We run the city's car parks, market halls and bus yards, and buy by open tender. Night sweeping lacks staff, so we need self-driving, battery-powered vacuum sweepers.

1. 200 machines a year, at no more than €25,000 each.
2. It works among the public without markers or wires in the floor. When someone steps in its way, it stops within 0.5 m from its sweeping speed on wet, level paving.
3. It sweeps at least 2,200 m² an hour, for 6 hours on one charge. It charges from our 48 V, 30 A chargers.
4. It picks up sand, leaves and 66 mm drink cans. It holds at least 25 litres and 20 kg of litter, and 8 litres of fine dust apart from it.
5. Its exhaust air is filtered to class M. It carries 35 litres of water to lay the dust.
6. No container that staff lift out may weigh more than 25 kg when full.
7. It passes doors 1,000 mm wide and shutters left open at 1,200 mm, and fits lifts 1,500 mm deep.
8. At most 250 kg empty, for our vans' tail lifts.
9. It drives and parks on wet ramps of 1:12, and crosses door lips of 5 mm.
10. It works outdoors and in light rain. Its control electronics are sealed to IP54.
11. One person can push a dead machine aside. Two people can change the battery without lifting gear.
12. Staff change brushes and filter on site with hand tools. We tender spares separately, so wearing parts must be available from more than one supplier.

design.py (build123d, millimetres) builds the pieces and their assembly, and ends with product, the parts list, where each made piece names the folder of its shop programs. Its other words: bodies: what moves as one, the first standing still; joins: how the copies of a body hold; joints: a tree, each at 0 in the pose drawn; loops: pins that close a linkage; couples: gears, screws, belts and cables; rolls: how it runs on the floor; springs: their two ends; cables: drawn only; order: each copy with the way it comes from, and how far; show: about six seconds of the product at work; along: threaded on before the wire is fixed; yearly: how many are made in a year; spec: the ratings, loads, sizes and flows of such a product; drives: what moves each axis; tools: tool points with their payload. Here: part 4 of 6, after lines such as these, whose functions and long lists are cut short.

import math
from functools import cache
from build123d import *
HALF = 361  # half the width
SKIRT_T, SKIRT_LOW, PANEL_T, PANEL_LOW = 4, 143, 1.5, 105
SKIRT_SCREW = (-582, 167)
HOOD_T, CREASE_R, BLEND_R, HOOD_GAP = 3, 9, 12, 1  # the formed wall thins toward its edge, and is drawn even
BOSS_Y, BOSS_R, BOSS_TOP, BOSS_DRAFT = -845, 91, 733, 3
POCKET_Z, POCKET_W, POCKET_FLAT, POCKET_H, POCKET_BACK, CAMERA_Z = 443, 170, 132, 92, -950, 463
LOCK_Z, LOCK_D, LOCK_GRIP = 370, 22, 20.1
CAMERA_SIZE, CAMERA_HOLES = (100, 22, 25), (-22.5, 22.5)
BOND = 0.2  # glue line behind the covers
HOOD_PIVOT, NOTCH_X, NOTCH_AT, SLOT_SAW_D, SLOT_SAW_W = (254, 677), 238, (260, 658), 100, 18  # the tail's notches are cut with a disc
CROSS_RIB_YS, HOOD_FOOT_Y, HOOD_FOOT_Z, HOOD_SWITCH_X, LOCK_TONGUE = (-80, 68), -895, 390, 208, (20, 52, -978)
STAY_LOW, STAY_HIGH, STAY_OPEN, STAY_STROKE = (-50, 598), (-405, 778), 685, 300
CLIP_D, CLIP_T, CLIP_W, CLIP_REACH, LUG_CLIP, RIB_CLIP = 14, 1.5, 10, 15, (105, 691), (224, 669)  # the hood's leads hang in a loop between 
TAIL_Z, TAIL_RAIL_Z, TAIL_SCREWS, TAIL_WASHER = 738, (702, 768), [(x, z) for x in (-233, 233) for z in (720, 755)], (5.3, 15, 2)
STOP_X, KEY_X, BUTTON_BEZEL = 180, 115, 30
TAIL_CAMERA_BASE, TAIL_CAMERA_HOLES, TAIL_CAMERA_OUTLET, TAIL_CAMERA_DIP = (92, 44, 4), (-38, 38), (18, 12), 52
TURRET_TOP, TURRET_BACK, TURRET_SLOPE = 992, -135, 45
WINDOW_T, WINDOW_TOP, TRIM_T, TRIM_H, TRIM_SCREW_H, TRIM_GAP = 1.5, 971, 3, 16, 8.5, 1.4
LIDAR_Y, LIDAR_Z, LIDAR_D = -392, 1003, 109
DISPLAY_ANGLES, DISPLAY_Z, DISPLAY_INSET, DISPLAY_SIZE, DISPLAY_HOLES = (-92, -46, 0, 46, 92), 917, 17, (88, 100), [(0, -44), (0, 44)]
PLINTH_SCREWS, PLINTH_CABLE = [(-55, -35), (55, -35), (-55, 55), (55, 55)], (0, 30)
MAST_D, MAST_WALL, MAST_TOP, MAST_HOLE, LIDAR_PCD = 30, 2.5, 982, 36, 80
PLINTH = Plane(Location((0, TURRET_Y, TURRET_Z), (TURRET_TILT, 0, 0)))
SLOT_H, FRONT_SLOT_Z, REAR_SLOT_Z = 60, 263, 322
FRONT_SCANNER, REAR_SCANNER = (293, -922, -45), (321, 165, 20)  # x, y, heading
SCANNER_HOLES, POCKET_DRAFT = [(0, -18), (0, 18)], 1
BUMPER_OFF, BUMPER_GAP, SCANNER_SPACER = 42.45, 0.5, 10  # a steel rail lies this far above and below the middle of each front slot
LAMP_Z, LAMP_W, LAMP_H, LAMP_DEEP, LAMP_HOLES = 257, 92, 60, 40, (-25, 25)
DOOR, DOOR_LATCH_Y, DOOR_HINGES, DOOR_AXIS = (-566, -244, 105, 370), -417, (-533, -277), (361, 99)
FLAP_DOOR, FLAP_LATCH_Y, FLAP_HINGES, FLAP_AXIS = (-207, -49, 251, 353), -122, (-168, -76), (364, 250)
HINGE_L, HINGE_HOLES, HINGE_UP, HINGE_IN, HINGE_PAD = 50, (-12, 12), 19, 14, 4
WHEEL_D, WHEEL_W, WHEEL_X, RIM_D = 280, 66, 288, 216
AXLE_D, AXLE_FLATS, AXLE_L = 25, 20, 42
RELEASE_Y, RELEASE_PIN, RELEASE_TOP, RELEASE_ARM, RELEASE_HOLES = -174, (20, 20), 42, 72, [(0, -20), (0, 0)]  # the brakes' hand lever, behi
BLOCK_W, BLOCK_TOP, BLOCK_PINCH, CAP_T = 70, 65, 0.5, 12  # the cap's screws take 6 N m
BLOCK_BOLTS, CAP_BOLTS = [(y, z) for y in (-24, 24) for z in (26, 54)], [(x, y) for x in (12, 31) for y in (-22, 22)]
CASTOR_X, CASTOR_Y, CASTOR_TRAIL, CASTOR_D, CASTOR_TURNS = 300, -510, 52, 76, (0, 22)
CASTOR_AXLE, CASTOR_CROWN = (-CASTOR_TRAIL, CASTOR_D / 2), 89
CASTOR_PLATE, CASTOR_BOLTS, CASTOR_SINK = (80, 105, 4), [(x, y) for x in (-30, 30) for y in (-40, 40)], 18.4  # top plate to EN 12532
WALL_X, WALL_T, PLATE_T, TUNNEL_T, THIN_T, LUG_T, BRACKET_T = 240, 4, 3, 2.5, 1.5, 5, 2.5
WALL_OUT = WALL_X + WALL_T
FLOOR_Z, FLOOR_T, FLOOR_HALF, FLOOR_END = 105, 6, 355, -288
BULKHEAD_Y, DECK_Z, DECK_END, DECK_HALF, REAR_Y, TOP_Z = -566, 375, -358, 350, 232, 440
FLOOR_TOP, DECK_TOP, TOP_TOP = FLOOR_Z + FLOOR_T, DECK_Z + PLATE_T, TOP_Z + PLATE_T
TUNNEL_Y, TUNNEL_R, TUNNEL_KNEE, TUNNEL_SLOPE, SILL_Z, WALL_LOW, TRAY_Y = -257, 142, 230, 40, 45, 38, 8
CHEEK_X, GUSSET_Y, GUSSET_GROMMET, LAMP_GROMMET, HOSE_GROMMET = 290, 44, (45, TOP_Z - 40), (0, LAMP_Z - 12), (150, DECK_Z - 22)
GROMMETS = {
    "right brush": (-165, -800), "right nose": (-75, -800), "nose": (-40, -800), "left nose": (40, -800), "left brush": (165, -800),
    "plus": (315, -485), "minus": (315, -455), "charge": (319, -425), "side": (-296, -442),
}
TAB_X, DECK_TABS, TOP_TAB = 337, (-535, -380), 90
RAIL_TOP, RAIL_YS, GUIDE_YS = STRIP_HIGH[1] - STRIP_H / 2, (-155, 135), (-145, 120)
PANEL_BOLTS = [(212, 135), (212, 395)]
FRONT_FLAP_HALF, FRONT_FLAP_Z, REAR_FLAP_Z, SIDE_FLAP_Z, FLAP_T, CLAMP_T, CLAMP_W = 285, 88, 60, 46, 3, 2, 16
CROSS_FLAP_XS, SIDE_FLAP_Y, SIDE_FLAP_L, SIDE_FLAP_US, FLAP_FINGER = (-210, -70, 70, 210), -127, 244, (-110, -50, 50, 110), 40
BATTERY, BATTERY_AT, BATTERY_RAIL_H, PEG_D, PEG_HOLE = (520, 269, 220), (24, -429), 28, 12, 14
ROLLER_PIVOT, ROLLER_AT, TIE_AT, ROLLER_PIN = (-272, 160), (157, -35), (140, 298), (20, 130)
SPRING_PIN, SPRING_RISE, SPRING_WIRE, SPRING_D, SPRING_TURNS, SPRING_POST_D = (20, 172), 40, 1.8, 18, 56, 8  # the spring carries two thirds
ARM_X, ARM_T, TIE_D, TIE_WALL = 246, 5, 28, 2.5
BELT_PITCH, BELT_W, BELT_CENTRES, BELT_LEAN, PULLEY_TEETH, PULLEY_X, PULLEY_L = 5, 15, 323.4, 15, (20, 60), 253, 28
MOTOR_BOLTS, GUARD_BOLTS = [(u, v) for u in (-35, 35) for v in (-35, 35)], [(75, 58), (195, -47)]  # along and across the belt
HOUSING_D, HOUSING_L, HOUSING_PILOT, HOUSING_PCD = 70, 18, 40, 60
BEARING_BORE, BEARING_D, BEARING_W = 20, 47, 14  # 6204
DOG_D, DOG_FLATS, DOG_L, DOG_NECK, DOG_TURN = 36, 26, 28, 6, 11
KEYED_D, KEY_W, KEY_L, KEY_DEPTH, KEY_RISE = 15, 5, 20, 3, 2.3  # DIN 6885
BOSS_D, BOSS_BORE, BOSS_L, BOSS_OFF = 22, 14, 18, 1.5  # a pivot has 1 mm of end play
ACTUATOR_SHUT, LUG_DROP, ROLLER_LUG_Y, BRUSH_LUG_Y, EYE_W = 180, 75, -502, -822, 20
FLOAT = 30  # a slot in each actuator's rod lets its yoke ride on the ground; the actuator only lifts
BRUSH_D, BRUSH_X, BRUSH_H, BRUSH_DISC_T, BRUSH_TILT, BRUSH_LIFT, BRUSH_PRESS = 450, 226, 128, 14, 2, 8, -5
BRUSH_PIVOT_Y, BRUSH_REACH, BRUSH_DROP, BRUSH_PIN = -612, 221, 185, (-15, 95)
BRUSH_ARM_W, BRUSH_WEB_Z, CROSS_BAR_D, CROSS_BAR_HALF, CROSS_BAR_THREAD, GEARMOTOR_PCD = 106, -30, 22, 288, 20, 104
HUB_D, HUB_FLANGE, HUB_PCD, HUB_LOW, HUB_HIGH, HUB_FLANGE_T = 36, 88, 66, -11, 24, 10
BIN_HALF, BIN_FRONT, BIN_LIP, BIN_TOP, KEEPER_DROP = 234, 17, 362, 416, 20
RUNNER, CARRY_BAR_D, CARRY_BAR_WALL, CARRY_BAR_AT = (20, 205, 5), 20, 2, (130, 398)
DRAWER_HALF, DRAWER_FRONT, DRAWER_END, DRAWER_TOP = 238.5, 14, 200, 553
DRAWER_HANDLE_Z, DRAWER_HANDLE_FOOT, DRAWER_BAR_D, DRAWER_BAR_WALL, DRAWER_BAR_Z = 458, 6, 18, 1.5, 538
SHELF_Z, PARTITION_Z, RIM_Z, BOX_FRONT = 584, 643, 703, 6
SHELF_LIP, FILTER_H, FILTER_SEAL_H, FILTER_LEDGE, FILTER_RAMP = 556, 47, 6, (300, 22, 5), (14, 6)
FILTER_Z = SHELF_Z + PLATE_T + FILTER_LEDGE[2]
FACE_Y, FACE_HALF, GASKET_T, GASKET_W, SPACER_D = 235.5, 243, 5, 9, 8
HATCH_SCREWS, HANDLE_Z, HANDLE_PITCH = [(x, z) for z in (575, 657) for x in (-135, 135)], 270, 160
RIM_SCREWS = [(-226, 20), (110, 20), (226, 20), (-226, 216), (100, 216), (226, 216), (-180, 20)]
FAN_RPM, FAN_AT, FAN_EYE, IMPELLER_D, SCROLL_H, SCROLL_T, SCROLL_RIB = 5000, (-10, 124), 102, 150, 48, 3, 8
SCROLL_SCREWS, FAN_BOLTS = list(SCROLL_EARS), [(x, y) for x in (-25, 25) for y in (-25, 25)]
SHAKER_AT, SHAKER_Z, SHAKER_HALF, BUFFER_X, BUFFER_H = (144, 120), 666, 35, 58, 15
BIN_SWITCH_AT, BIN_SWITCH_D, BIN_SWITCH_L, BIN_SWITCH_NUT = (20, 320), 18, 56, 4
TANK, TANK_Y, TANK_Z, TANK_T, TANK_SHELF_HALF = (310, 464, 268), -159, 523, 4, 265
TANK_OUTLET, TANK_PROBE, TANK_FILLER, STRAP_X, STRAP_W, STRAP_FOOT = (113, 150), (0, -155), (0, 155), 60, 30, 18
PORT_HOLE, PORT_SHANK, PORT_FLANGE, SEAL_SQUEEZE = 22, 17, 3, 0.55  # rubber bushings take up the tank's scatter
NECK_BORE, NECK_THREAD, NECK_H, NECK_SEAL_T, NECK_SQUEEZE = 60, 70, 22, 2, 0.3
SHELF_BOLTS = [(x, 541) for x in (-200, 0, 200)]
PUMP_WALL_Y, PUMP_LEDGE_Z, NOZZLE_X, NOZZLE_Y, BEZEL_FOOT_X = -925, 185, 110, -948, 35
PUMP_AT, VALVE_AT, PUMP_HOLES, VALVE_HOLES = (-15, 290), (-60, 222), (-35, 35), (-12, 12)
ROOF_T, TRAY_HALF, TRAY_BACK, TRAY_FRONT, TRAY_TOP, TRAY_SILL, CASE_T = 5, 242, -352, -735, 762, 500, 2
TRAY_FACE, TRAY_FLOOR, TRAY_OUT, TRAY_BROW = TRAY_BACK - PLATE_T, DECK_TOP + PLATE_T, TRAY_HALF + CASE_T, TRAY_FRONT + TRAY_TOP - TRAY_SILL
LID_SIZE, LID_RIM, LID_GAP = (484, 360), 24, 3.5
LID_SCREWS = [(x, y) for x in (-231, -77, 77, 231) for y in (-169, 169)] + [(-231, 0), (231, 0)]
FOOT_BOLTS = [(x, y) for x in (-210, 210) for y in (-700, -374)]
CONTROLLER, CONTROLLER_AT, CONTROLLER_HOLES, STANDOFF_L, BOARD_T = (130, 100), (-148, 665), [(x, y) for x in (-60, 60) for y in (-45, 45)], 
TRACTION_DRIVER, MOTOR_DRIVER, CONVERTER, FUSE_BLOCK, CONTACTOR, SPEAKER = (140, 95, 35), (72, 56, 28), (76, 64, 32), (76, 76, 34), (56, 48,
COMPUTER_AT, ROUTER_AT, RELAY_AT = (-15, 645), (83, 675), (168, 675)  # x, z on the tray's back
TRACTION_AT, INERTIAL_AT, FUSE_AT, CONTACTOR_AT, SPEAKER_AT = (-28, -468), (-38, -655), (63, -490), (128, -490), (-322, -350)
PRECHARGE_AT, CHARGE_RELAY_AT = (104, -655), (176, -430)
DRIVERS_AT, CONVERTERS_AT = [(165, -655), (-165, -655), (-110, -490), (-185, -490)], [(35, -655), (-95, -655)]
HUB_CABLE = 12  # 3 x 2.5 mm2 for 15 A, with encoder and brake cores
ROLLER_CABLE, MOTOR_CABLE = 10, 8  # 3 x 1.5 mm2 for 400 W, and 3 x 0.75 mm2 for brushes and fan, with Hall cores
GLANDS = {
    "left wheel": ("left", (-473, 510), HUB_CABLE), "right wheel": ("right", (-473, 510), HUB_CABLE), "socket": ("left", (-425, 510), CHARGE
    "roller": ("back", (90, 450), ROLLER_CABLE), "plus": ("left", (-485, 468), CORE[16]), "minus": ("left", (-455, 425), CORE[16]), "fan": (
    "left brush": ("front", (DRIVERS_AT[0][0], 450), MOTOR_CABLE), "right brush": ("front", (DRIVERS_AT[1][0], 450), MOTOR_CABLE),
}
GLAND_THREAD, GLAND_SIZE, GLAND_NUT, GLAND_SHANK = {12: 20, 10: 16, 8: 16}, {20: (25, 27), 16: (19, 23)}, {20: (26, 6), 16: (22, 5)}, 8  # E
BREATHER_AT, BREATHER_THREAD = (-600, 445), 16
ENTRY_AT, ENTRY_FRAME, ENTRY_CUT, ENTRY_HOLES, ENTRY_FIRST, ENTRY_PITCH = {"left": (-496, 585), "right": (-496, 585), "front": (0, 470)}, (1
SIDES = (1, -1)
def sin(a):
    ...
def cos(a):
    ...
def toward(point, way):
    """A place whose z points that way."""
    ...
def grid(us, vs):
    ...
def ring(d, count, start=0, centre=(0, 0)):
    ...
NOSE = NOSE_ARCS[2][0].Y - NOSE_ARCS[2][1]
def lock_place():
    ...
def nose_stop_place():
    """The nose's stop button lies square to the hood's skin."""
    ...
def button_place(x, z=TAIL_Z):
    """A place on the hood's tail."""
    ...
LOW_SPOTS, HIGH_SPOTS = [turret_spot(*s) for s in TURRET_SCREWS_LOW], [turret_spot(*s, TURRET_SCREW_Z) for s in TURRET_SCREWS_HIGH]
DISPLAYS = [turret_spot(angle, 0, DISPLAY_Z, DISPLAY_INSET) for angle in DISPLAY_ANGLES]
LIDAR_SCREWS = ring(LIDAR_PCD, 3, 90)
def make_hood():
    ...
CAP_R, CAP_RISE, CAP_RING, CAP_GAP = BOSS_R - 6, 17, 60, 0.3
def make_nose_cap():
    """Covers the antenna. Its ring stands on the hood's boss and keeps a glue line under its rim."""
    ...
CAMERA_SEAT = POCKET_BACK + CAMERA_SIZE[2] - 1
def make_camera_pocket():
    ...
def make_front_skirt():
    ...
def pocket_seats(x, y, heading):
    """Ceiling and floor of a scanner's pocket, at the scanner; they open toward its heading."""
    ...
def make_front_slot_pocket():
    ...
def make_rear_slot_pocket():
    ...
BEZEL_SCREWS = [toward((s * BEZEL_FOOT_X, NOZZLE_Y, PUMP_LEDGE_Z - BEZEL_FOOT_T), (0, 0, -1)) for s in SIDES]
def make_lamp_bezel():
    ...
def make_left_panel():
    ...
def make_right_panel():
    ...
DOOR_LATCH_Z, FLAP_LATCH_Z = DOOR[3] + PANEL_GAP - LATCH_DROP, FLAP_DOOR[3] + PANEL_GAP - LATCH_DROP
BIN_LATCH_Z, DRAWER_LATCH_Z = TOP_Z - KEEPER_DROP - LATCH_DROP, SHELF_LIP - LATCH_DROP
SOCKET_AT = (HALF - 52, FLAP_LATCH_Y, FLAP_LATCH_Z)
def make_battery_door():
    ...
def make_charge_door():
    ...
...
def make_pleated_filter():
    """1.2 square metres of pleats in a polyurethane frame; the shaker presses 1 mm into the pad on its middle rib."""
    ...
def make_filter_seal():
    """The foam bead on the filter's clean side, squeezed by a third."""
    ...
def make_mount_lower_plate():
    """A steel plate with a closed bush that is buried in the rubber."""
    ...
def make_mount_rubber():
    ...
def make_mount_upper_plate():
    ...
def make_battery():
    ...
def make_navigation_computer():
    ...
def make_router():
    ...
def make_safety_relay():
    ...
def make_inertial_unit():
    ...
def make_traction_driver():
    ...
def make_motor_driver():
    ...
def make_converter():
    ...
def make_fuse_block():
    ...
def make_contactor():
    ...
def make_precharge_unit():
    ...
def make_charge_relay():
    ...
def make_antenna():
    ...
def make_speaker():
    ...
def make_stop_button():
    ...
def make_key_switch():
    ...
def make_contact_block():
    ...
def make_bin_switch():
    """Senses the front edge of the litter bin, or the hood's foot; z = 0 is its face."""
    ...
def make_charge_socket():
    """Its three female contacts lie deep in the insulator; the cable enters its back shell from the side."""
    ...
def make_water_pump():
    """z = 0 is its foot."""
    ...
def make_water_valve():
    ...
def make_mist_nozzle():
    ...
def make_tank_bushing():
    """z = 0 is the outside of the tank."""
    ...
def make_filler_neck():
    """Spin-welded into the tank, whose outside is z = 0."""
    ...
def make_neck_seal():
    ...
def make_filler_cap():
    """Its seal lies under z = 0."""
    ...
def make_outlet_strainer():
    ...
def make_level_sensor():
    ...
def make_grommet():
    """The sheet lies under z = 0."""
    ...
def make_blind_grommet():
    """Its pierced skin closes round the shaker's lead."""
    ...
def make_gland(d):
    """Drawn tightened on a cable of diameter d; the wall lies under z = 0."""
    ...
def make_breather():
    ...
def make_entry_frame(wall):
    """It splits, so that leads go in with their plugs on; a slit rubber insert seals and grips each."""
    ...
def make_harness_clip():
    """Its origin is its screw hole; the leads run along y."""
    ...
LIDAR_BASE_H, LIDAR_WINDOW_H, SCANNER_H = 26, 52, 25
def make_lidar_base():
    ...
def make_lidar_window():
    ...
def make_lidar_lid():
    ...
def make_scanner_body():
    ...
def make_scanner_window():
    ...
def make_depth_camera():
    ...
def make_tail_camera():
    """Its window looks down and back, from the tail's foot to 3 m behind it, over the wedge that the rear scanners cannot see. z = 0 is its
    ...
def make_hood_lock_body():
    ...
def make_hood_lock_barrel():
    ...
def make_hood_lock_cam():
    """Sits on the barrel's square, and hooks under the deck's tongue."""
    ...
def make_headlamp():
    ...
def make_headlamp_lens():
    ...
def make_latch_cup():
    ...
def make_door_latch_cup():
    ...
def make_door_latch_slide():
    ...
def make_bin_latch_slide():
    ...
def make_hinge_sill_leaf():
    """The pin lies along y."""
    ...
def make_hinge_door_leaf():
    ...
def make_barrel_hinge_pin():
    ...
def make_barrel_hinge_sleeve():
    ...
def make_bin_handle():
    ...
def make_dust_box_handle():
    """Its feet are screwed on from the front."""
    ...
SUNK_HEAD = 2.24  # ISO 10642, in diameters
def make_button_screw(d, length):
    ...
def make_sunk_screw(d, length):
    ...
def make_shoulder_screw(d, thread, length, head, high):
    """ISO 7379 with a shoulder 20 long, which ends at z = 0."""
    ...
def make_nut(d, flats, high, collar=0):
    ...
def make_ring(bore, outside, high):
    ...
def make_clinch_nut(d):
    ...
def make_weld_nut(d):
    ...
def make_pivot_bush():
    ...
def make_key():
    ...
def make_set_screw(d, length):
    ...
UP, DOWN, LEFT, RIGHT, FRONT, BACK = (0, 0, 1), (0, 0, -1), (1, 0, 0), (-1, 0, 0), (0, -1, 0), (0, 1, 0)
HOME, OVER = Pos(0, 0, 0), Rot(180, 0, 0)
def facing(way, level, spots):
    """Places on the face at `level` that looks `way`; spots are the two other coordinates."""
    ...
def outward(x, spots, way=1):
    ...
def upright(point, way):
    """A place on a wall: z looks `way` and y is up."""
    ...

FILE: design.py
def on_box(wall, spot):
    """A place outside a wall of the electronics box."""
    u, z = spot
    return upright(*{"left": ((TRAY_OUT, u, z), LEFT), "right": ((-TRAY_OUT, u, z), RIGHT), "front": ((u, TRAY_FRONT, z), FRONT), "back": ((u, TRAY_BACK, z), BACK)}[wall])


def both_sides(x, y, z):
    return [Pos(s * x, y, z) * Rot(0, 0, 90 - 90 * s) for s in SIDES]


def keyway(d, z):
    return Plane((0, d / 2 - KEY_DEPTH, z), x_dir=UP, z_dir=BACK).location


def strut(rear, pin, slack=0):
    """The places of an actuator's or gas spring's housing and rod; the pin lies `slack` along the rod's slot."""
    way = (pin - rear).normalized()
    return [Plane(point, x_dir=Vector(LEFT).cross(way), z_dir=way).location for point in (rear, pin - way * slack)]


def hood_opening():
    """The angle at which the gas springs are fully out."""
    low, high = [Vector(end) - Vector(HOOD_PIVOT) for end in (STAY_LOW, STAY_HIGH)]
    return math.degrees(math.acos((low.length**2 + high.length**2 - STAY_OPEN**2) / (2 * low.length * high.length))) - low.get_angle(high)


WHEELS = [Plane((s * WHEEL_X, 0, WHEEL_D / 2), x_dir=BACK, z_dir=(s, 0, 0)).location for s in SIDES]
RELEASE = upright((SOCKET_AT[0], RELEASE_Y, SOCKET_AT[2]), LEFT)
AXLE_BLOCKS = both_sides(WALL_OUT, 0, WHEEL_D / 2)
CASTORS = [Pos(s * CASTOR_X, CASTOR_Y, 0) for s in SIDES]
CASTOR_FORKS = [place * Rot(0, 0, turn) for place, turn in zip(CASTORS, CASTOR_TURNS)]
CASTOR_WHEELS = [place * toward((0, *CASTOR_AXLE), LEFT) for place in CASTOR_FORKS]
ROLLER_YOKE, ROLLER_AXIS = Pos(0, *ROLLER_PIVOT), swung(ROLLER_AT, 0)
ROLLER_OUT = Vector(0, -sin(DOG_TURN), -cos(DOG_TURN))  # turned so, the roller drops off its dogs between the flaps
HOUSINGS, SPINDLES = [[Plane((s * BEARING_X, *ROLLER_AXIS), x_dir=way, z_dir=(s, 0, 0)).location for s in SIDES] for way in (UP, -ROLLER_OUT)]
BELT = Plane((-ARM_X, *ROLLER_AXIS), x_dir=(0, -sin(BELT_LEAN), cos(BELT_LEAN)), z_dir=RIGHT).location
ROLLER_MOTOR = BELT * Pos(BELT_CENTRES, 0, 0)
PULLEYS = [ROLLER_MOTOR * Pos(0, 0, MOTOR_SEAT), SPINDLES[1] * Pos(0, 0, PULLEY_SEAT)]
BRUSH_PIVOT = (BRUSH_PIVOT_Y, BRUSH_PIVOT_Z)
BRUSH_YOKE = Pos(0, *BRUSH_PIVOT) * Rot(BRUSH_TILT, 0, 0)
BRUSHES = [BRUSH_YOKE * Pos(s * BRUSH_X, -BRUSH_REACH, -BRUSH_DROP) for s in SIDES]
HUBS = [place * Pos(0, 0, BRUSH_H) for place in BRUSHES]
GEARMOTORS = [place * Pos(0, 0, BRUSH_DROP + BRUSH_WEB_Z + PLATE_T) * Rot(0, 0, 90) * OVER for place in BRUSHES]
KEYS = [SPINDLES[1] * keyway(KEYED_D, PULLEY_SEAT + PULLEY_L / 2), PULLEYS[0] * keyway(MOTOR_SHAFT_D, PULLEY_L / 2), *[place * keyway(KEYED_D, GEARMOTOR_KEY_Z) for place in GEARMOTORS]]
PIVOTS = outward(WALL_OUT, [ROLLER_PIVOT]) + outward(CROSS_BAR_HALF, [BRUSH_PIVOT]) + outward(HINGE_X, [HOOD_PIVOT])
EYE_X = -ARM_X - ARM_T - EYE_W / 2
EYES = [Vector(EYE_X, ROLLER_LUG_Y, DECK_Z - LUG_DROP), Vector(EYE_X, *swung(ROLLER_PIN, 0)), Vector(0, BRUSH_LUG_Y, DECK_Z - LUG_DROP), (BRUSH_YOKE * Pos(0, *BRUSH_PIN)).position]
EYE_PINS = [toward(eye - Vector(way) * EYE_W / 2, way) for eye, way in zip(EYES, (LEFT, RIGHT, LEFT, LEFT))]
ACTUATORS = [strut(*EYES[:2], FLOAT), strut(*EYES[2:])]  # the roller's pulls, the brushes' pushes
SPRING_ENDS = [EYES[0] + Vector(UP) * SPRING_RISE, Vector(EYE_X, *swung(SPRING_PIN, 0))]
SPRING_POSTS = [toward(end - Vector(way) * EYE_W / 2, way) for end, way in zip(SPRING_ENDS, (LEFT, RIGHT))]
STAY_PINS = outward(RIB_X + PLATE_T, [STAY_HIGH]) + outward(RIB_X + PLATE_T, [STAY_LOW])
STAY_ENDS = [[Vector(s * (RIB_X + PLATE_T + EYE_W / 2), *end) for end in (STAY_HIGH, STAY_LOW)] for s in SIDES]
STAYS = [strut(*ends) for ends in STAY_ENDS]
FLAPS = [upright((0, TUNNEL_Y - TUNNEL_T, FRONT_FLAP_Z), FRONT), upright((0, TRAY_Y, REAR_FLAP_Z), FRONT), *[upright((s * WALL_X, SIDE_FLAP_Y, SIDE_FLAP_Z), (-s, 0, 0)) for s in SIDES]]
RUNNERS = [Pos(s * 150, BIN_FRONT + 5, SILL_Z + TUNNEL_T) for s in SIDES] + [Pos(s * WALL_X, BIN_FRONT + 5, 100) * Rot(0, -90 * s, 0) for s in SIDES]
FAN_MOTOR = FAN * Pos(0, 0, SCROLL_H + SCROLL_T) * OVER
SHAKER = upright((SHAKER_AT[0] - SHAKER_HALF, SHAKER_AT[1], SHAKER_Z), RIGHT)
MOUNTS = facing(UP, FAN_PLATE_Z - BUFFER_H, BUFFERS)
TABS = [place for y, z in ((DECK_TABS[0], DECK_TOP), (DECK_TABS[1], DECK_TOP), (TOP_TAB, TOP_TOP)) for place in both_sides(TAB_X, y, z)]
POCKETS = [Pos(0, 0, z) * Rot(0, turn, 0) for z in (FRONT_SLOT_Z, REAR_SLOT_Z) for turn in (0, 180)]
SCANNERS = [pocket * seat for pocket, seat in zip(POCKETS, pocket_seats(*FRONT_SCANNER) + pocket_seats(*REAR_SCANNER))]
LAMP, CAMERA = upright((0, NOSE + LAMP_DEEP, LAMP_Z), FRONT), upright((0, CAMERA_SEAT, CAMERA_Z), FRONT)
DOOR_LATCH, FLAP_LATCH = upright((HALF, DOOR_LATCH_Y, DOOR_LATCH_Z), LEFT), upright((HALF, FLAP_LATCH_Y, FLAP_LATCH_Z), LEFT)
BIN_LATCHES = [upright((0, FACE_Y + THIN_T, z), BACK) for z in (BIN_LATCH_Z, DRAWER_LATCH_Z)]
SILL_HINGES, BARREL_HINGES = [Pos(DOOR_AXIS[0], y, DOOR_AXIS[1]) for y in DOOR_HINGES], [Pos(FLAP_AXIS[0], y, FLAP_AXIS[1]) for y in FLAP_HINGES]
TAIL_RAIL, LOCK = button_place(0) * Pos(0, 0, -HOOD_T), lock_place() * Pos(0, 0, 0.2)
BUTTONS, TAIL_SPOTS = [TAIL_RAIL * Pos(on_rail(x)) for x in (STOP_X, KEY_X)], [button_place(*spot) for spot in TAIL_SCREWS]
NOSE_STOP = nose_stop_place()
CLIPS = [Plane((s * x, *spot), x_dir=way, z_dir=(s, 0, 0)).location for x, spot, way in ((HINGE_X, LUG_CLIP, UP), (RIB_X + PLATE_T, RIB_CLIP, FRONT)) for s in SIDES]
GLAND_PLACES = {d: [on_box(wall, spot) for wall, spot, size in GLANDS.values() if size == d] for d in GLAND_THREAD}
BREATHER, ENTRIES = on_box("right", BREATHER_AT), {wall: on_box(wall, spot) for wall, spot in ENTRY_AT.items()}
GLAND_NUTS = {
    20: [place * Pos(0, 0, -CASE_T) * OVER for place in GLAND_PLACES[HUB_CABLE]],
    16: [place * Pos(0, 0, -t) * OVER for t, places in ((PLATE_T, GLAND_PLACES[ROLLER_CABLE]), (CASE_T, [*GLAND_PLACES[MOTOR_CABLE], BREATHER])) for place in places],
}
CASE_NUTS = [place * Pos(u, 0, -CASE_T) * OVER for place in ENTRIES.values() for u in ENTRY_HOLES] + [LID.location * Pos(*spot, -CASE_T) * OVER for spot in LID_SCREWS]
SWITCH_SPOT = [(HOOD_SWITCH_X, HOOD_FOOT_Y)]
LIDAR, NUTTED = Pos(0, LIDAR_Y, LIDAR_Z), [LOW_SPOTS[0], *HIGH_SPOTS]
PUMP, VALVE = [Plane((x, PUMP_WALL_Y, z), x_dir=LEFT, z_dir=BACK).location for x, z in (PUMP_AT, VALVE_AT)]
GROMMET_PLACES = [
    *facing(UP, DECK_TOP, GROMMETS.values()), *facing(BACK, PUMP_WALL_Y, [LAMP_GROMMET]), *facing(BACK, BULKHEAD_Y, [HOSE_GROMMET]),
    *facing(BACK, GUSSET_Y + PLATE_T / 2, [(s * (WALL_OUT + GUSSET_GROMMET[0]), GUSSET_GROMMET[1]) for s in SIDES]),
]
TANK_PLACE = Pos(0, TANK_Y, TANK_Z) * Rot(0, 0, -90)
TANK_PORTS, FILLER = [TANK_PLACE * Pos(*TANK_OUTLET) * OVER, TANK_PLACE * Pos(*TANK_PROBE, TANK[2])], TANK_PLACE * Pos(*TANK_FILLER, TANK[2])
STRAPS = [TANK_PLACE * Pos(s * STRAP_X, 0) for s in SIDES]
WELD_NUTS = [
    ("Deck", 5, facing(DOWN, DECK_Z, grid((TAB_X, -TAB_X), DECK_TABS))),
    ("Deck", 6, facing(DOWN, DECK_Z, FOOT_BOLTS)),
    ("Bulkhead", 5, outward(HALF - SKIRT_T - BOND - PLATE_T, [SKIRT_SCREW], -1)),
    ("Tunnel", 5, facing(BACK, TUNNEL_Y, grid(CROSS_FLAP_XS, [FRONT_FLAP_Z]))),
    ("Bin tray", 5, facing(BACK, TRAY_Y + TUNNEL_T, grid(CROSS_FLAP_XS, [REAR_FLAP_Z]))),
    ("Top plate", 5, facing(DOWN, TOP_Z, grid((TAB_X, -TAB_X), [TOP_TAB]))),
    ("Pump bracket", 5, facing(UP, PUMP_LEDGE_Z + PLATE_T, grid((BEZEL_FOOT_X, -BEZEL_FOOT_X), [NOZZLE_Y]))),
    ("Filter shelf", 5, facing(FRONT, REAR_Y - PLATE_T, HATCH_SCREWS[:2])),
    ("Filter partition", 5, facing(FRONT, REAR_Y - PLATE_T, HATCH_SCREWS[2:])),
    ("Filter rim", 5, facing(DOWN, RIM_Z, RIM_SCREWS)),
    ("Fan plate", 5, facing(DOWN, FAN_PLATE_Z, FAN_SCREWS)),
    ("Filter box", 5, facing(BACK, BOX_FRONT, SHELF_BOLTS)),
    ("Tank shelf", 5, facing(BACK, TRAY_BACK + PLATE_T, SHELF_BOLTS) + facing(DOWN, TANK_Z - PLATE_T, STRAP_SCREWS)),
    ("Tail rail", 5, [TAIL_RAIL * Pos(*on_rail(*spot), -PLATE_T) * OVER for spot in TAIL_SCREWS + grid(TAIL_CAMERA_HOLES, [TAIL_Z])]),
    ("Dust box face", 5, facing(FRONT, FACE_Y, DRAWER_SCREWS)),
]


def weld_nuts(d):
    """The weld nuts of one thread, each with the piece that carries it."""
    return [(host, place) for host, size, places in WELD_NUTS if size == d for place in places]


def on_tray(at, lift=0):
    return upright((at[0], TRAY_FACE - lift, at[1]), FRONT)


def on_deck(at):
    return Pos(*at, TRAY_FLOOR)


def either_side(x, t, y=0, z=0):
    """The places of two flat plates of thickness t, whose inner faces lie at x and -x."""
    return [Pos(x, y, z), Pos(-x - t, y, z)]


def each(piece, places):
    return [place * piece for place in places]


def at_spots(places, spots, z, turn=HOME):
    return [place * Pos(u, v, z) * turn for place in places for u, v in spots]


if __name__ == "__main__":
    screw = make_button_screw
    assembly = Compound(children=[
        Pos(WALL_X, 0, 0) * make_left_wall(),  # Left wall-1
        Pos(-WALL_OUT, 0, 0) * make_right_wall(),  # Right wall-1
        HOME * make_floor_plate(),  # Floor plate-1
        HOME * make_bulkhead(),  # Bulkhead-1
        HOME * make_deck(),  # Deck-1
        HOME * make_tunnel(),  # Tunnel-1
        HOME * make_bin_tray(),  # Bin tray-1
        HOME * make_top_plate(),  # Top plate-1
        HOME * make_pump_bracket(),  # Pump bracket-1
        *each(make_gusset(), both_sides(WALL_OUT, GUSSET_Y, 0)),  # Gusset
        *each(make_nose_cheek(), either_side(CHEEK_X, WALL_T)),  # Nose cheek
        *each(make_bumper_rail(), [pocket * Pos(0, 0, s * k * (BUMPER_OFF + BRACKET_T / 2)) for k in SIDES for s, pocket in zip(SIDES, POCKETS)]),  # Bumper rail
        HOME * make_deck_spine(),  # Deck spine-1
        HOME * make_battery_rail(),  # Battery rail-1
        HOME * make_air_baffle(),  # Air baffle-1
        *each(make_bin_runner(), RUNNERS),  # Bin runner
        *each(make_actuator_lug(), [Pos(EYES[0]) * Pos(-EYE_W / 2 - LUG_T, 0, 0), *[place * OVER for place in either_side(RIB_X + PLATE_T - LUG_T, LUG_T, *STAY_LOW)]]),  # Actuator lug
        *each(make_spring_post(), SPRING_POSTS),  # Spring post
        strut(*SPRING_ENDS)[0] * make_balance_spring((SPRING_ENDS[1] - SPRING_ENDS[0]).length),  # Balance spring-1
        *each(make_clinch_nut(4), facing(DOWN, DECK_TOP, DECK_SCREWS)),  # Deck clinch nut
        *each(make_weld_nut(5), [place for host, place in weld_nuts(5)]),  # M5 weld nut
        *each(make_weld_nut(6), [place for host, place in weld_nuts(6)]),  # M6 weld nut
        *each(make_pivot_boss(), [place * Pos(0, 0, BOSS_OFF) for place in PIVOTS]),  # Pivot boss
        *each(make_pivot_bush(), [place * Pos(0, 0, BOSS_OFF) * OVER for place in PIVOTS]),  # Pivot bush
        *each(make_shoulder_screw(12, 10, 16, 18, 8), PIVOTS),  # Pivot screw
        *each(make_nut(10, 16, 8.4, 3), outward(WALL_X, [ROLLER_PIVOT], -1) + outward(HINGE_X - WALL_T, [HOOD_PIVOT], -1)),  # Pivot nut
        *each(make_grommet(), GROMMET_PLACES),  # Grommet
        Pos(*SHAKER_GROMMET, FAN_Z) * make_blind_grommet(),  # Blind grommet-1
        *each(make_axle_block(), AXLE_BLOCKS),  # Axle block
        *each(screw(8, 20), outward(WALL_X, [(y, WHEEL_D / 2 + z) for y, z in BLOCK_BOLTS], -1)),  # Block screw
        *each(make_axle_cap(), [place * Pos(0, 0, -AXLE_FLATS / 2) for place in AXLE_BLOCKS]),  # Axle cap
        *each(screw(8, 25), at_spots(AXLE_BLOCKS, CAP_BOLTS, -AXLE_FLATS / 2 - CAP_T, OVER)),  # Axle screw
        *each(make_hub_motor_stator(), WHEELS),  # Hub motor stator
        *each(make_hub_motor_rotor(), WHEELS),  # Hub motor rotor
        *each(make_tyre(), WHEELS),  # Tyre
        *each(make_castor_head(), CASTORS),  # Castor head
        *each(make_castor_fork(), CASTOR_FORKS),  # Castor fork
        *each(make_castor_wheel(), CASTOR_WHEELS),  # Castor wheel
        *each(make_castor_tyre(), CASTOR_WHEELS),  # Castor tyre
        *each(make_sunk_screw(8, 20), facing(UP, FLOOR_TOP - (CASTOR_SINK - SUNK_HEAD * 8) / 2, CASTOR_SCREWS)),  # Castor screw
        *each(make_nut(8, 13, 6.8, 2.4), facing(DOWN, FLOOR_Z - CASTOR_PLATE[2], CASTOR_SCREWS)),  # Castor nut
        ROLLER_YOKE * Pos(ARM_X, 0, 0) * make_idler_arm(),  # Idler arm-1
        ROLLER_YOKE * Pos(-TIE_L / 2, 0, 0) * make_drive_arm(),  # Drive arm-1
        ROLLER_YOKE * toward((-TIE_L / 2, *TIE_AT), LEFT) * make_tie_tube(),  # Tie tube-1
        *each(make_bearing_housing(), HOUSINGS),  # Bearing housing
        *each(screw(5, 16), at_spots(HOUSINGS, ring(HOUSING_PCD, 4, 45), HOUSING_L + ARM_T)),  # Housing screw
        *each(make_ring(28.8, BEARING_D, BEARING_W), SPINDLES),  # Bearing outer ring
        *each(make_ring(BEARING_BORE, 28.6, BEARING_W), SPINDLES),  # Bearing inner ring
        SPINDLES[0] * make_idler_spindle(),  # Idler spindle-1
        SPINDLES[1] * make_drive_spindle(),  # Drive spindle-1
        SPINDLES[0] * Pos(0, 0, -BEARING_X) * make_main_roller(),  # Main roller brush-1
        *each(screw(6, 30), [place * toward((-ROLLER_SEAT, 0, DOG_Z), RIGHT) for place in SPINDLES]),  # Roller screw
        ROLLER_MOTOR * make_roller_motor(),  # Roller motor-1
        ROLLER_MOTOR * make_roller_motor_shaft(),  # Roller motor shaft-1
        *each(screw(6, 12), at_spots([ROLLER_MOTOR], MOTOR_BOLTS, ARM_T)),  # Roller motor screw
        *each(make_key(), KEYS),  # Key
        PULLEYS[0] * make_motor_pulley(),  # Motor pulley-1
        PULLEYS[1] * make_roller_pulley(),  # Roller pulley-1
        *each(make_set_screw(5, 6), [place * toward((0, -d / 2 - 5.99, 4), FRONT) for place, d in zip(PULLEYS, (MOTOR_SHAFT_D, KEYED_D))]),  # Pulley set screw
        BELT * Pos(0, 0, MOTOR_SEAT + 18) * make_timing_belt(),  # Timing belt-1
        BELT * Pos(0, 0, ARM_T) * make_belt_guard(),  # Belt guard-1
        *each(screw(5, 8), at_spots([BELT], [(u, -v) for u, v in GUARD_BOLTS], ARM_T + GUARD_T)),  # Guard screw
        *each(make_actuator_housing(), [places[0] for places in ACTUATORS]),  # Lift actuator
        *each(make_actuator_rod(), [places[1] for places in ACTUATORS]),  # Actuator rod
        *each(make_shoulder_screw(8, 6, 11, 13, 5.5), EYE_PINS + STAY_PINS),  # Eye screw
        *each(make_nut(6, 10, 5.2), [place * Pos(0, 0, -t) * OVER for t, places in ((LUG_T, EYE_PINS), (PLATE_T, STAY_PINS[:2]), (LUG_T, STAY_PINS[2:])) for place in places]),  # Eye nut
        BRUSH_YOKE * toward((-CROSS_BAR_HALF, 0, 0), LEFT) * make_cross_bar(),  # Cross bar-1
        *each(make_brush_arm(), [BRUSH_YOKE * Pos(s * BRUSH_X, 0, 0) for s in SIDES]),  # Brush arm
        BRUSH_YOKE * Pos(-EYE_W / 2 - LUG_T, 0, 0) * make_lift_lever(),  # Lift lever-1
        *each(make_brush_gearmotor(), GEARMOTORS),  # Brush gearmotor
        *each(make_gearmotor_shaft(), GEARMOTORS),  # Gearmotor shaft
        *each(screw(6, 12), at_spots(GEARMOTORS, ring(GEARMOTOR_PCD, 4, 45), PLATE_T)),  # Gearmotor screw
        *each(make_brush_hub(), HUBS),  # Brush hub
        *each(make_ring(6.4, 24, 2), [place * Pos(0, 0, HUB_LOW - 2) for place in HUBS]),  # Hub washer
        *each(screw(6, 12), [place * Pos(0, 0, HUB_LOW - 2) * OVER for place in HUBS]),  # Hub screw
        *each(make_side_brush(), BRUSHES),  # Side brush
        *each(screw(8, 25), at_spots(HUBS, ring(HUB_PCD, 3), -BRUSH_DISC_T, OVER)),  # Brush screw
        FLAPS[0] * make_front_flap(),  # Front flap-1
        FLAPS[1] * make_rear_flap(),  # Rear flap-1
        *each(make_side_flap(), FLAPS[2:]),  # Side flap
        *each(make_cross_clamp_strip(), [place * Pos(0, 0, FLAP_T) for place in FLAPS[:2]]),  # Cross clamp strip
        *each(make_side_clamp_strip(), [place * Pos(0, 0, FLAP_T) for place in FLAPS[2:]]),  # Side clamp strip
        *each(screw(5, 12), at_spots(FLAPS[:2], grid(CROSS_FLAP_XS, [0]), FLAP_T + CLAMP_T)),  # Flap screw
        *each(screw(4, 10), at_spots(FLAPS[2:], grid(SIDE_FLAP_US, [0]), FLAP_T + CLAMP_T)),  # Side flap screw
        HOME * make_filter_box(),  # Filter box-1
        HOME * make_filter_shelf(),  # Filter shelf-1
        HOME * make_filter_partition(),  # Filter partition-1
        HOME * make_filter_rim(),  # Filter rim-1
        *each(make_filter_ledge(), [Pos(0, y, SHELF_Z + PLATE_T) for y in (BOX_FRONT, FACE_Y - FILTER_LEDGE[1])]),  # Filter ledge
        Pos(0, FILTER_Y, FILTER_Z) * make_pleated_filter(),  # Pleated filter-1
        Pos(0, FILTER_Y, FILTER_Z + FILTER_H) * make_filter_seal(),  # Filter seal-1
        HOME * make_filter_hatch(),  # Filter hatch-1
        HOME * make_hatch_gasket(),  # Hatch gasket-1
        *each(make_ring(5.3, SPACER_D, FACE_Y - REAR_Y), facing(BACK, REAR_Y, HATCH_SCREWS)),  # Hatch spacer
        *each(screw(5, 12), facing(BACK, FACE_Y + THIN_T, HATCH_SCREWS)),  # Hatch screw
        HOME * make_fan_plate(),  # Fan plate-1
        *each(screw(5, 12), facing(UP, FAN_Z, RIM_SCREWS)),  # Fan plate screw
        FAN * make_fan_scroll(),  # Fan scroll-1
        *each(screw(5, 12), at_spots([FAN], SCROLL_SCREWS, EAR_T)),  # Scroll screw
        FAN_MOTOR * make_fan_motor(),  # Fan motor-1
        FAN_MOTOR * make_fan_motor_shaft(),  # Fan motor shaft-1
        *each(screw(4, 10), at_spots([FAN_MOTOR], FAN_BOLTS, SCROLL_T)),  # Fan motor screw
        FAN * make_fan_impeller(),  # Fan impeller-1
        FAN_MOTOR * Pos(0, 0, FAN_SHOULDER + IMPELLER_HUB) * make_ring(4.3, 12, 1),  # Impeller washer-1
        FAN_MOTOR * Pos(0, 0, FAN_SHOULDER + IMPELLER_HUB + 1) * screw(4, 10),  # Impeller screw-1
        *each(make_mount_lower_plate(), MOUNTS),  # Mount lower plate

        *each(make_mount_rubber(), MOUNTS),  # Mount rubber
        *each(make_mount_upper_plate(), MOUNTS),  # Mount upper plate
        Pos(*SHAKER_AT, PARTITION_Z) * make_shaker_bracket(),  # Shaker bracket-1
        *each(screw(4, 6), facing(DOWN, FAN_PLATE_Z - BUFFER_H - BRACKET_T, BUFFERS) + facing(UP, FAN_Z, BUFFERS)),  # Mount screw
        SHAKER * make_shaker_motor(),  # Shaker motor-1
        SHAKER * make_shaker_shaft(),  # Shaker shaft-1
        *each(screw(3, 6), at_spots([SHAKER], grid((-12.5, 12.5), [0]), BRACKET_T)),  # Shaker screw
        SHAKER * Pos(-ECCENTRIC_THROW, 0, 6) * make_eccentric(),  # Eccentric-1
        SHAKER * toward((4.585, 0, 6 + ECCENTRIC_L / 2), LEFT) * make_set_screw(3, 3),  # Eccentric set screw-1
        HOME * make_bin_body(),  # Bin body-1
        HOME * make_bin_front(),  # Bin front-1
        toward((-BIN_HALF, *CARRY_BAR_AT), LEFT) * make_carry_bar(),  # Carry bar-1
        HOME * make_bin_face(),  # Bin face-1
        HOME * make_bin_gasket(),  # Bin gasket-1
        upright((0, FACE_Y + THIN_T, HANDLE_Z), BACK) * make_bin_handle(),  # Bin handle-1
        HOME * make_handle_plate(),  # Handle plate-1
        *each(screw(5, 16), facing(FRONT, FACE_Y - PLATE_T, HANDLE_SCREWS)),  # Handle screw
        HOME * make_dust_box_body(),  # Dust box body-1
        HOME * make_dust_box_front(),  # Dust box front-1
        HOME * make_dust_box_end(),  # Dust box end-1
        HOME * make_dust_box_face(),  # Dust box face-1
        HOME * make_dust_box_gasket(),  # Dust box gasket-1
        toward((0, DRAWER_FRONT, DRAWER_BAR_Z), BACK) * make_dust_box_bar(),  # Dust box bar-1
        upright((0, FACE_Y + THIN_T, DRAWER_HANDLE_Z), BACK) * make_dust_box_handle(),  # Dust box handle-1
        *each(screw(5, 12), facing(BACK, FACE_Y + THIN_T + DRAWER_HANDLE_FOOT, DRAWER_SCREWS)),  # Dust box screw
        *each(make_latch_cup(), BIN_LATCHES),  # Bin latch cup
        *each(make_bin_latch_slide(), BIN_LATCHES),  # Bin latch slide
        toward((WALL_X - BIN_SWITCH_NUT, *BIN_SWITCH_AT), LEFT) * make_bin_switch(),  # Bin switch-1
        *each(make_nut(BIN_SWITCH_D, 24, BIN_SWITCH_NUT), facing(RIGHT, WALL_X, [BIN_SWITCH_AT]) + facing(LEFT, WALL_OUT, [BIN_SWITCH_AT])),  # Bin switch nut
        HOME * make_tank_shelf(),  # Tank shelf-1
        *each(screw(5, 12), facing(FRONT, TRAY_FACE, SHELF_BOLTS)),  # Tray screw
        *each(screw(5, 10), facing(FRONT, BOX_FRONT - THIN_T - PLATE_T, SHELF_BOLTS)),  # Shelf screw
        TANK_PLACE * make_water_tank(),  # Water tank-1
        *each(make_tank_strap(), STRAPS),  # Tank strap
        *each(make_strap_liner(), STRAPS),  # Strap liner
        *each(screw(5, 10), facing(UP, TANK_Z + THIN_T, STRAP_SCREWS)),  # Strap screw
        *each(make_tank_bushing(), TANK_PORTS),  # Tank bushing
        FILLER * make_filler_neck(),  # Filler neck-1
        FILLER * Pos(0, 0, NECK_H - NECK_SQUEEZE) * make_neck_seal(),  # Neck seal-1
        FILLER * Pos(0, 0, NECK_H - NECK_SQUEEZE + NECK_SEAL_T) * make_filler_cap(),  # Filler cap-1
        TANK_PORTS[0] * Pos(0, 0, PORT_FLANGE) * make_outlet_strainer(),  # Outlet strainer-1
        TANK_PORTS[1] * Pos(0, 0, PORT_FLANGE) * make_level_sensor(),  # Level sensor-1
        PUMP * make_water_pump(),  # Water pump-1
        VALVE * make_water_valve(),  # Water valve-1
        *each(screw(4, 8), facing(FRONT, PUMP_WALL_Y - PLATE_T, WATER_SCREWS)),  # Pump screw
        *each(make_mist_nozzle(), [Pos(s * NOZZLE_X, NOZZLE_Y, PUMP_LEDGE_Z) for s in SIDES]),  # Mist nozzle
        *each(make_nut(10, 16, 5), [Pos(s * NOZZLE_X, NOZZLE_Y, PUMP_LEDGE_Z + PLATE_T) for s in SIDES]),  # Nozzle nut
        Pos(*BATTERY_AT, FLOOR_TOP) * make_battery(),  # Battery-1
        *each(make_ring(6.4, 24, 2), facing(UP, FLOOR_TOP + 4, BATTERY_SCREWS)),  # Battery washer
        *each(screw(6, 12), facing(UP, FLOOR_TOP + 6, BATTERY_SCREWS)),  # Battery screw
        HOME * make_electronics_tray(),  # Electronics tray-1
        HOME * make_tray_front(),  # Tray front-1
        Pos(TRAY_HALF, 0, 0) * make_left_tray_end(),  # Left tray end-1
        Pos(-TRAY_OUT, 0, 0) * make_right_tray_end(),  # Right tray end-1
        *each(make_clinch_nut(4), CASE_NUTS),  # Case clinch nut
        LID.offset(LID_GAP).location * make_tray_lid(),  # Tray lid-1
        LID.offset(LID_GAP).location * make_lid_gasket(),  # Lid gasket-1
        *each(make_ring(4.3, SPACER_D, LID_GAP), at_spots([LID.location], LID_SCREWS, 0)),  # Lid spacer
        *each(screw(4, 10), at_spots([LID.location], LID_SCREWS, LID_GAP + CASE_T)),  # Lid screw
        *each(make_gland(HUB_CABLE), GLAND_PLACES[HUB_CABLE]),  # Large gland
        *each(make_gland(ROLLER_CABLE), GLAND_PLACES[ROLLER_CABLE]),  # Roller gland
        *each(make_gland(MOTOR_CABLE), GLAND_PLACES[MOTOR_CABLE]),  # Small gland
        BREATHER * make_breather(),  # Breather-1
        *each(make_nut(20, *GLAND_NUT[20]), GLAND_NUTS[20]),  # M20 gland nut
        *each(make_nut(16, *GLAND_NUT[16]), GLAND_NUTS[16]),  # M16 gland nut
        ENTRIES["left"] * make_entry_frame("left"),  # Left gland frame-1
        ENTRIES["right"] * make_entry_frame("right"),  # Right gland frame-1
        ENTRIES["front"] * make_entry_frame("front"),  # Front gland frame-1
        *each(screw(4, 20), at_spots(ENTRIES.values(), grid(ENTRY_HOLES, [0]), ENTRY_FRAME[2])),  # Entry screw
        *each(screw(6, 12), facing(UP, DECK_TOP + PLATE_T, FOOT_BOLTS)),  # Foot screw
        *each(make_ring(3, 4.2, STANDOFF_L), facing(FRONT, TRAY_BACK, STANDOFFS) + DISPLAY_STANDOFFS),  # Standoff
        on_tray(CONTROLLER_AT, STANDOFF_L - PLATE_T) * make_controller_board(),  # Controller board-1
        *each(screw(3, 6), facing(FRONT, TRAY_BACK - STANDOFF_L - BOARD_T, STANDOFFS)),  # Board screw
        on_tray(COMPUTER_AT) * make_navigation_computer(),  # Navigation computer-1
        on_tray(ROUTER_AT) * make_router(),  # Router-1
        on_tray(RELAY_AT) * make_safety_relay(),  # Safety relay-1
        *each(make_clinch_nut(4), facing(BACK, TRAY_BACK, TRAY_SCREWS)),  # Tray clinch nut
        *each(screw(4, 8), facing(FRONT, TRAY_FACE - 2, TRAY_SCREWS)),  # Tray unit screw
        on_deck(TRACTION_AT) * make_traction_driver(),  # Traction driver-1
        on_deck(INERTIAL_AT) * make_inertial_unit(),  # Inertial unit-1
        on_deck(FUSE_AT) * make_fuse_block(),  # Fuse block-1
        on_deck(CONTACTOR_AT) * make_contactor(),  # Contactor-1
        on_deck(PRECHARGE_AT) * make_precharge_unit(),  # Precharge unit-1
        on_deck(CHARGE_RELAY_AT) * make_charge_relay(),  # Charge relay-1
        *each(make_motor_driver(), map(on_deck, DRIVERS_AT)),  # Motor driver
        *each(make_converter(), map(on_deck, CONVERTERS_AT)),  # Converter
        *each(screw(4, 8), facing(UP, TRAY_FLOOR + 2, DECK_SCREWS)),  # Deck unit screw
        Pos(*SPEAKER_AT, FLOOR_TOP) * make_speaker(),  # Speaker-1
        *each(screw(4, 8), facing(UP, FLOOR_TOP + 2, ears(SPEAKER, SPEAKER_AT))),  # Speaker screw
        HOME * make_left_panel(),  # Left panel-1
        HOME * make_right_panel(),  # Right panel-1
        *each(make_panel_tab(), TABS),  # Panel tab
        *each(make_panel_rail(), [Pos(0, 0, RAIL_TOP - PLATE_T / 2) * Rot(0, turn, 0) for turn in (0, 180)]),  # Panel rail
        *each(make_hood_guide(), [place for y in GUIDE_YS for place in both_sides(0, y, RAIL_TOP)]),  # Hood guide
        *each(screw(5, 10), [place * Pos(0, 0, CLAMP_T) for place in TABS]),  # Tab screw
        *each(make_clinch_nut(5), outward(WALL_OUT + PANEL_T, PANEL_BOLTS)),  # Clinch nut
        *each(screw(5, 8), outward(WALL_X, PANEL_BOLTS, -1)),  # Panel screw
        HOME * make_battery_door(),  # Battery door-1
        Pos(HALF - PANEL_T, DOOR[1], DOOR[2] + 30) * make_door_stop(),  # Door stop-1
        *each(make_hinge_sill_leaf(), SILL_HINGES),  # Hinge sill leaf
        *each(make_hinge_door_leaf(), SILL_HINGES),  # Hinge door leaf
        *each(screw(4, 8), facing(DOWN, FLOOR_Z - 2.5, SILL_SCREWS)),  # Sill screw
        *each(screw(4, 6), facing(LEFT, HALF, [(y, DOOR_AXIS[1] + HINGE_UP) for _, y in SILL_SCREWS])),  # Door screw
        DOOR_LATCH * make_door_latch_cup(),  # Door latch cup-1
        DOOR_LATCH * make_door_latch_slide(),  # Door latch slide-1
        HOME * make_charge_door(),  # Charge door-1
        *each(make_barrel_hinge_pin(), BARREL_HINGES),  # Barrel hinge pin
        *each(make_barrel_hinge_sleeve(), BARREL_HINGES),  # Barrel hinge sleeve
        FLAP_LATCH * make_latch_cup(),  # Charge latch cup-1
        FLAP_LATCH * make_door_latch_slide(),  # Charge latch slide-1
        HOME * make_socket_bracket(),  # Socket bracket-1
        toward(SOCKET_AT, LEFT) * make_charge_socket(),  # Charge socket-1
        toward(SOCKET_AT, RIGHT) * Pos(0, 0, BRACKET_T) * make_nut(24, 30, 4),  # Socket nut-1
        RELEASE * make_release_base(),  # Brake release base-1
        RELEASE * make_release_lever(),  # Brake release lever-1
        *each(screw(4, 8), at_spots([RELEASE], RELEASE_HOLES, -BRACKET_T, OVER)),  # Release screw
        HOME * make_front_skirt(),  # Front skirt-1
        *each(screw(5, 12), outward(HALF, [SKIRT_SCREW])),  # Skirt screw
        *each(make_front_slot_pocket(), POCKETS[:2]),  # Front slot pocket
        *each(make_rear_slot_pocket(), POCKETS[2:]),  # Rear slot pocket
        *each(make_scanner_body(), SCANNERS),  # Scanner body
        *each(make_scanner_window(), [place * Pos(0, 0, -SCANNER_H) for place in SCANNERS]),  # Scanner window
        *each(make_ring(3.4, SPACER_D, SCANNER_SPACER), at_spots(SCANNERS[:2], SCANNER_HOLES, 3)),  # Scanner spacer
        *each(make_grommet(), both_sides(RAIL_SEAT.position.X, RAIL_SEAT.position.Y, FRONT_SLOT_Z + BUMPER_OFF + BRACKET_T)),  # Rail grommet
        *each(screw(3, 20), at_spots(SCANNERS[:2], SCANNER_HOLES, 3.07 + SCANNER_SPACER + BRACKET_T)),  # Scanner screw
        *each(screw(3, 8), at_spots(SCANNERS[2:], SCANNER_HOLES, 3)),  # Pocket screw
        HOME * make_lamp_bezel(),  # Lamp bezel-1
        *each(screw(5, 12), BEZEL_SCREWS),  # Bezel screw
        LAMP * make_headlamp(),  # Headlamp-1
        LAMP * Pos(0, 0, LAMP_DEEP - 6) * make_headlamp_lens(),  # Headlamp lens-1
        *each(screw(4, 10), at_spots([LAMP], grid(LAMP_HOLES, [0]), -3, OVER)),  # Lamp screw
        HOME * make_front_light_strip(),  # Front light strip-1
        HOME * make_left_light_strip(),  # Left light strip-1
        HOME * make_right_light_strip(),  # Right light strip-1
        *each(make_hinge_lug(), either_side(HINGE_X - WALL_T, WALL_T, *HOOD_PIVOT)),  # Hinge lug
        *each(make_hood_rib(), either_side(RIB_X, PLATE_T)),  # Hood rib
        *each(make_cross_rib(), [PLINTH.location * Pos(0, y) for y in CROSS_RIB_YS]),  # Cross rib
        Pos(0, CAMERA_SEAT + 3, CAMERA_Z) * make_nose_rib(),  # Nose rib-1
        TAIL_RAIL * make_tail_rail(),  # Tail rail-1
        *each(make_harness_clip(), CLIPS),  # Harness clip
        *each(screw(3, 6), [place * Pos(0, 0, 2 * CLIP_T) for place in CLIPS]),  # Clip screw
        *each(make_hood_foot(), [Pos(s * RIB_X, HOOD_FOOT_Y, HOOD_FOOT_Z + PLATE_T / 2) * Rot(0, 90 - 90 * s, 0) for s in SIDES]),  # Hood foot
        PLINTH.offset(-HOOD_T).location * make_roof_plate(),  # Roof plate-1
        Pos(0, LIDAR_Y, MAST_TOP - MAST_L) * make_mast(),  # Mast-1
        *each(make_gas_spring_tube(), [places[0] for places in STAYS]),  # Gas spring tube
        *each(make_gas_spring_rod(), [places[1] for places in STAYS]),  # Gas spring rod
        *each(make_hood_buffer(), facing(UP, DECK_TOP, grid((RIB_X, -RIB_X), [HOOD_FOOT_Y]))),  # Hood buffer
        facing(DOWN, HOOD_FOOT_Z - 2.5, SWITCH_SPOT)[0] * make_bin_switch(),  # Hood switch-1
        *each(make_nut(BIN_SWITCH_D, 24, BIN_SWITCH_NUT), facing(UP, DECK_TOP, SWITCH_SPOT) + facing(DOWN, DECK_Z, SWITCH_SPOT)),  # Hood switch nut
        HOME * make_hood(),  # Hood-1
        *each(make_ring(*TAIL_WASHER), TAIL_SPOTS),  # Tail washer
        *each(screw(5, 12), [place * Pos(0, 0, TAIL_WASHER[2]) for place in TAIL_SPOTS]),  # Tail screw
        TAIL_RAIL * make_tail_camera(),  # Tail camera-1
        *each(screw(5, 12), at_spots([TAIL_RAIL], grid(TAIL_CAMERA_HOLES, [0]), TAIL_CAMERA_BASE[2])),  # Rail screw
        TAIL_RAIL * Pos(*on_rail(*EXHAUST_AT), -PLATE_T) * make_exhaust_seal(),  # Exhaust seal-1
        Pos(0, BOSS_Y, BOSS_TOP) * make_antenna(),  # Antenna-1
        Pos(0, BOSS_Y, BOSS_TOP + CAP_GAP) * make_nose_cap(),  # Nose cap-1
        HOME * make_camera_pocket(),  # Camera pocket-1
        CAMERA * make_depth_camera(),  # Depth camera-1
        *each(screw(3, 10), at_spots([CAMERA], grid(CAMERA_HOLES, [0]), -3 - PLATE_T, OVER)),  # Camera screw
        LOCK * make_hood_lock_body(),  # Hood lock body-1
        LOCK * make_hood_lock_barrel(),  # Hood lock barrel-1
        LOCK * Pos(0, 0, -LOCK_GRIP) * make_hood_lock_cam(),  # Hood lock cam-1
        LOCK * OVER * Pos(0, 0, LOCK_GRIP + PLATE_T) * make_ring(4.3, 12, 1),  # Cam washer-1
        LOCK * OVER * Pos(0, 0, LOCK_GRIP + PLATE_T + 1) * screw(4, 8),  # Cam screw-1
        LOCK * Pos(0, 0, -HOOD_T - 0.3) * OVER * make_nut(LOCK_D, 27, 4),  # Hood lock nut-1
        *each(make_stop_button(), [BUTTONS[0], NOSE_STOP]),  # Emergency stop button
        BUTTONS[1] * make_key_switch(),  # Key switch-1
        *each(make_contact_block(), [*[place * Pos(0, 0, -PLATE_T) for place in BUTTONS], NOSE_STOP * Pos(0, 0, -HOOD_T - 0.3)]),  # Contact block
        PLINTH.location * make_display_carrier(),  # Display carrier-1
        *each(make_clinch_nut(3), [spot * Pos(0, 0, -CARRIER_T) * OVER for spot in CARRIER_TABS]),  # Carrier clinch nut
        *each(screw(5, 16), at_spots([PLINTH.location], PLINTH_SCREWS, CARRIER_T)),  # Plinth screw
        *each(make_display_board(), DISPLAYS),  # Display board
        *each(screw(3, 6), at_spots(DISPLAYS, DISPLAY_HOLES, BOARD_T)),  # Display screw
        PLINTH.location * make_turret_window(),  # Turret window-1
        HOME * make_turret_cap(),  # Turret cap-1
        PLINTH.location * make_turret_base(),  # Turret base-1
        HOME * make_turret_seal(),  # Turret seal-1
        *each(screw(3, 8), LOW_SCREWS + HIGH_SCREWS),  # Turret screw
        *each(make_nut(3, 5.5, 2.4), [spot * Pos(0, 0, -WINDOW_T - 0.04) * OVER for spot in NUTTED]),  # Turret nut
        LIDAR * make_pedestal(),  # Pedestal-1
        *each(make_set_screw(6, 8), [LIDAR * place * Pos(0, 0, MAST_D / 2 + 8) for place in MAST_SCREWS]),  # Mast set screw
        Pos(0, LIDAR_Y, TURRET_TOP + TRIM_T) * make_crown_seal(),  # Crown seal-1
        LIDAR * make_lidar_base(),  # Lidar base-1
        LIDAR * Pos(0, 0, LIDAR_BASE_H) * make_lidar_window(),  # Lidar window-1
        LIDAR * Pos(0, 0, LIDAR_BASE_H + LIDAR_WINDOW_H) * make_lidar_lid(),  # Lidar lid-1
        *each(screw(4, 25), at_spots([LIDAR], LIDAR_SCREWS, PEDESTAL_UNDER, OVER)),  # Pedestal screw
    ])


# ---------------------------------------------------------------- parts list
def copies(names):
    """"Deck, Gusset 1-2, Key 3" stands for Deck-1, Gusset-1, Gusset-2 and Key-3."""
    found = []
    for entry in names.split(", "):
        name, _, span = entry.rpartition(" ") if entry[-1].isdigit() else (entry, "", "1")
        ends = [int(k) for k in span.split("-")]
        found += [name] if name[0] == "@" else [f"{name}-{k}" for k in range(ends[0], ends[-1] + 1)]
    return found


def made(material, finish, names):
    return {name: {"folder": name.lower().replace(" ", "_"), "material": material, "finish": finish} for name in names.split(", ")}


def bought(what, material, finish, grams, *threads):
    return {"bought": what, "material": material, "finish": finish, "grams": grams, **({"threads": list(threads)} if threads else {})}


def threaded(d, z0, z1, spots=((0, 0),), male=False, pitch=None):
    return [{"male": male, "d": d, "pitch": pitch or PITCH[d], "from": [x, y, z0], "to": [x, y, z1]} for x, y in spots]


PITCH = {3: 0.5, 4: 0.7, 5: 0.8, 6: 1, 8: 1.25, 10: 1.5, 12: 1.75}
STEEL, SHEET_STEEL, STAINLESS, SHAFT_STEEL, FREE_STEEL = "mild steel S235", "steel DC01", "stainless steel 304", "steel C45", "free-cutting steel 11SMnPb30"
SHEET_ALU, BAR_ALU, CAST_ALU, BRASS = "aluminium 5052-H32", "aluminium 6061-T6", "aluminium A380", "brass C360"
WHITE, GLOSS_BLACK, FRAME_GREY, BLACK, TYRE_BLACK, PLATED = "#f3f2ef paint", "#17120f paint", "#26272a paint", "#141414 plastic", "black rubber", "zinc steel"
STRIP_LILAC = "#e9b8ff plastic"
HUB_MOTOR = "geared brushless hub motor 48 V 300 W, 30 N m, with encoder, spring brake with Bowden release, and solid tyre 280 x 66"
CASTOR = "sprung swivel castor 76 x 42, 150 kg, top plate 105 x 80, holes 80 x 60"
ROLLER_DRIVE = "brushless motor 48 V 400 W, 1500 rpm, 2.55 N m, frame 86, with Hall sensors"
BRUSH_DRIVE = "brushless gear motor 48 V 90 W, 30:1, 100 rpm, frame 90, IP65"
FAN_DRIVE = f"brushless motor 48 V 120 W, {FAN_RPM} rpm, frame 62"
SHAKER_DRIVE = "dc motor 12 V 15 W, 3000 rpm, size 540"
ACTUATOR = "electric linear actuator 12 V, 500 N, 10 mm/s, stroke 75, IP65, with slotted rod eye, potentiometer and settable end switches"
GAS_SPRING = "gas spring 8/18, stroke 300, 685 extended, 120 N, with eyes for 8 mm pins"
HOOD_LOCK = "quarter-turn cam lock with key, M22 x 1.5 with two flats, 8 mm square, with detent"
BRAKE_RELEASE = "over-centre brake release lever with detent, switch 12 V 1 A and two Bowden cables"
FILTER = "pleated panel filter 478 x 226 x 47, polyester, class M, with foam seal, ramps and pull tab"
RUBBER_MOUNT = "rubber buffer mount 15 x 15 M4, two tapped holes"

SCANNER = "2D laser scanner 5 V 2 W, 12 m, with switching output for its protective field, IP65, M3 brass inserts"
LIDAR_UNIT = "3D lidar, 16 lines, 12 V 9 W, 109 mm"
LAMP_UNIT = "LED work lamp 12 V 10 W, two reflectors"
LATCH, BRIGHT_LATCH, DEEP_LATCH = [f"flush slam latch, snap-in, 46 x 58 cut-out, with spring, {kind}" for kind in ("black", "chrome", "long grip")]
SILL_HINGE, BARREL_HINGE = "cranked hinge 50 mm, stainless", "weld-on barrel hinge 6 x 38"

PIECES = {
    **made("ABS", WHITE, "Hood, Nose cap, Camera pocket, Turret cap, Turret base"),
    **made("ABS", GLOSS_BLACK, "Front skirt, Front slot pocket, Rear slot pocket, Lamp bezel"),
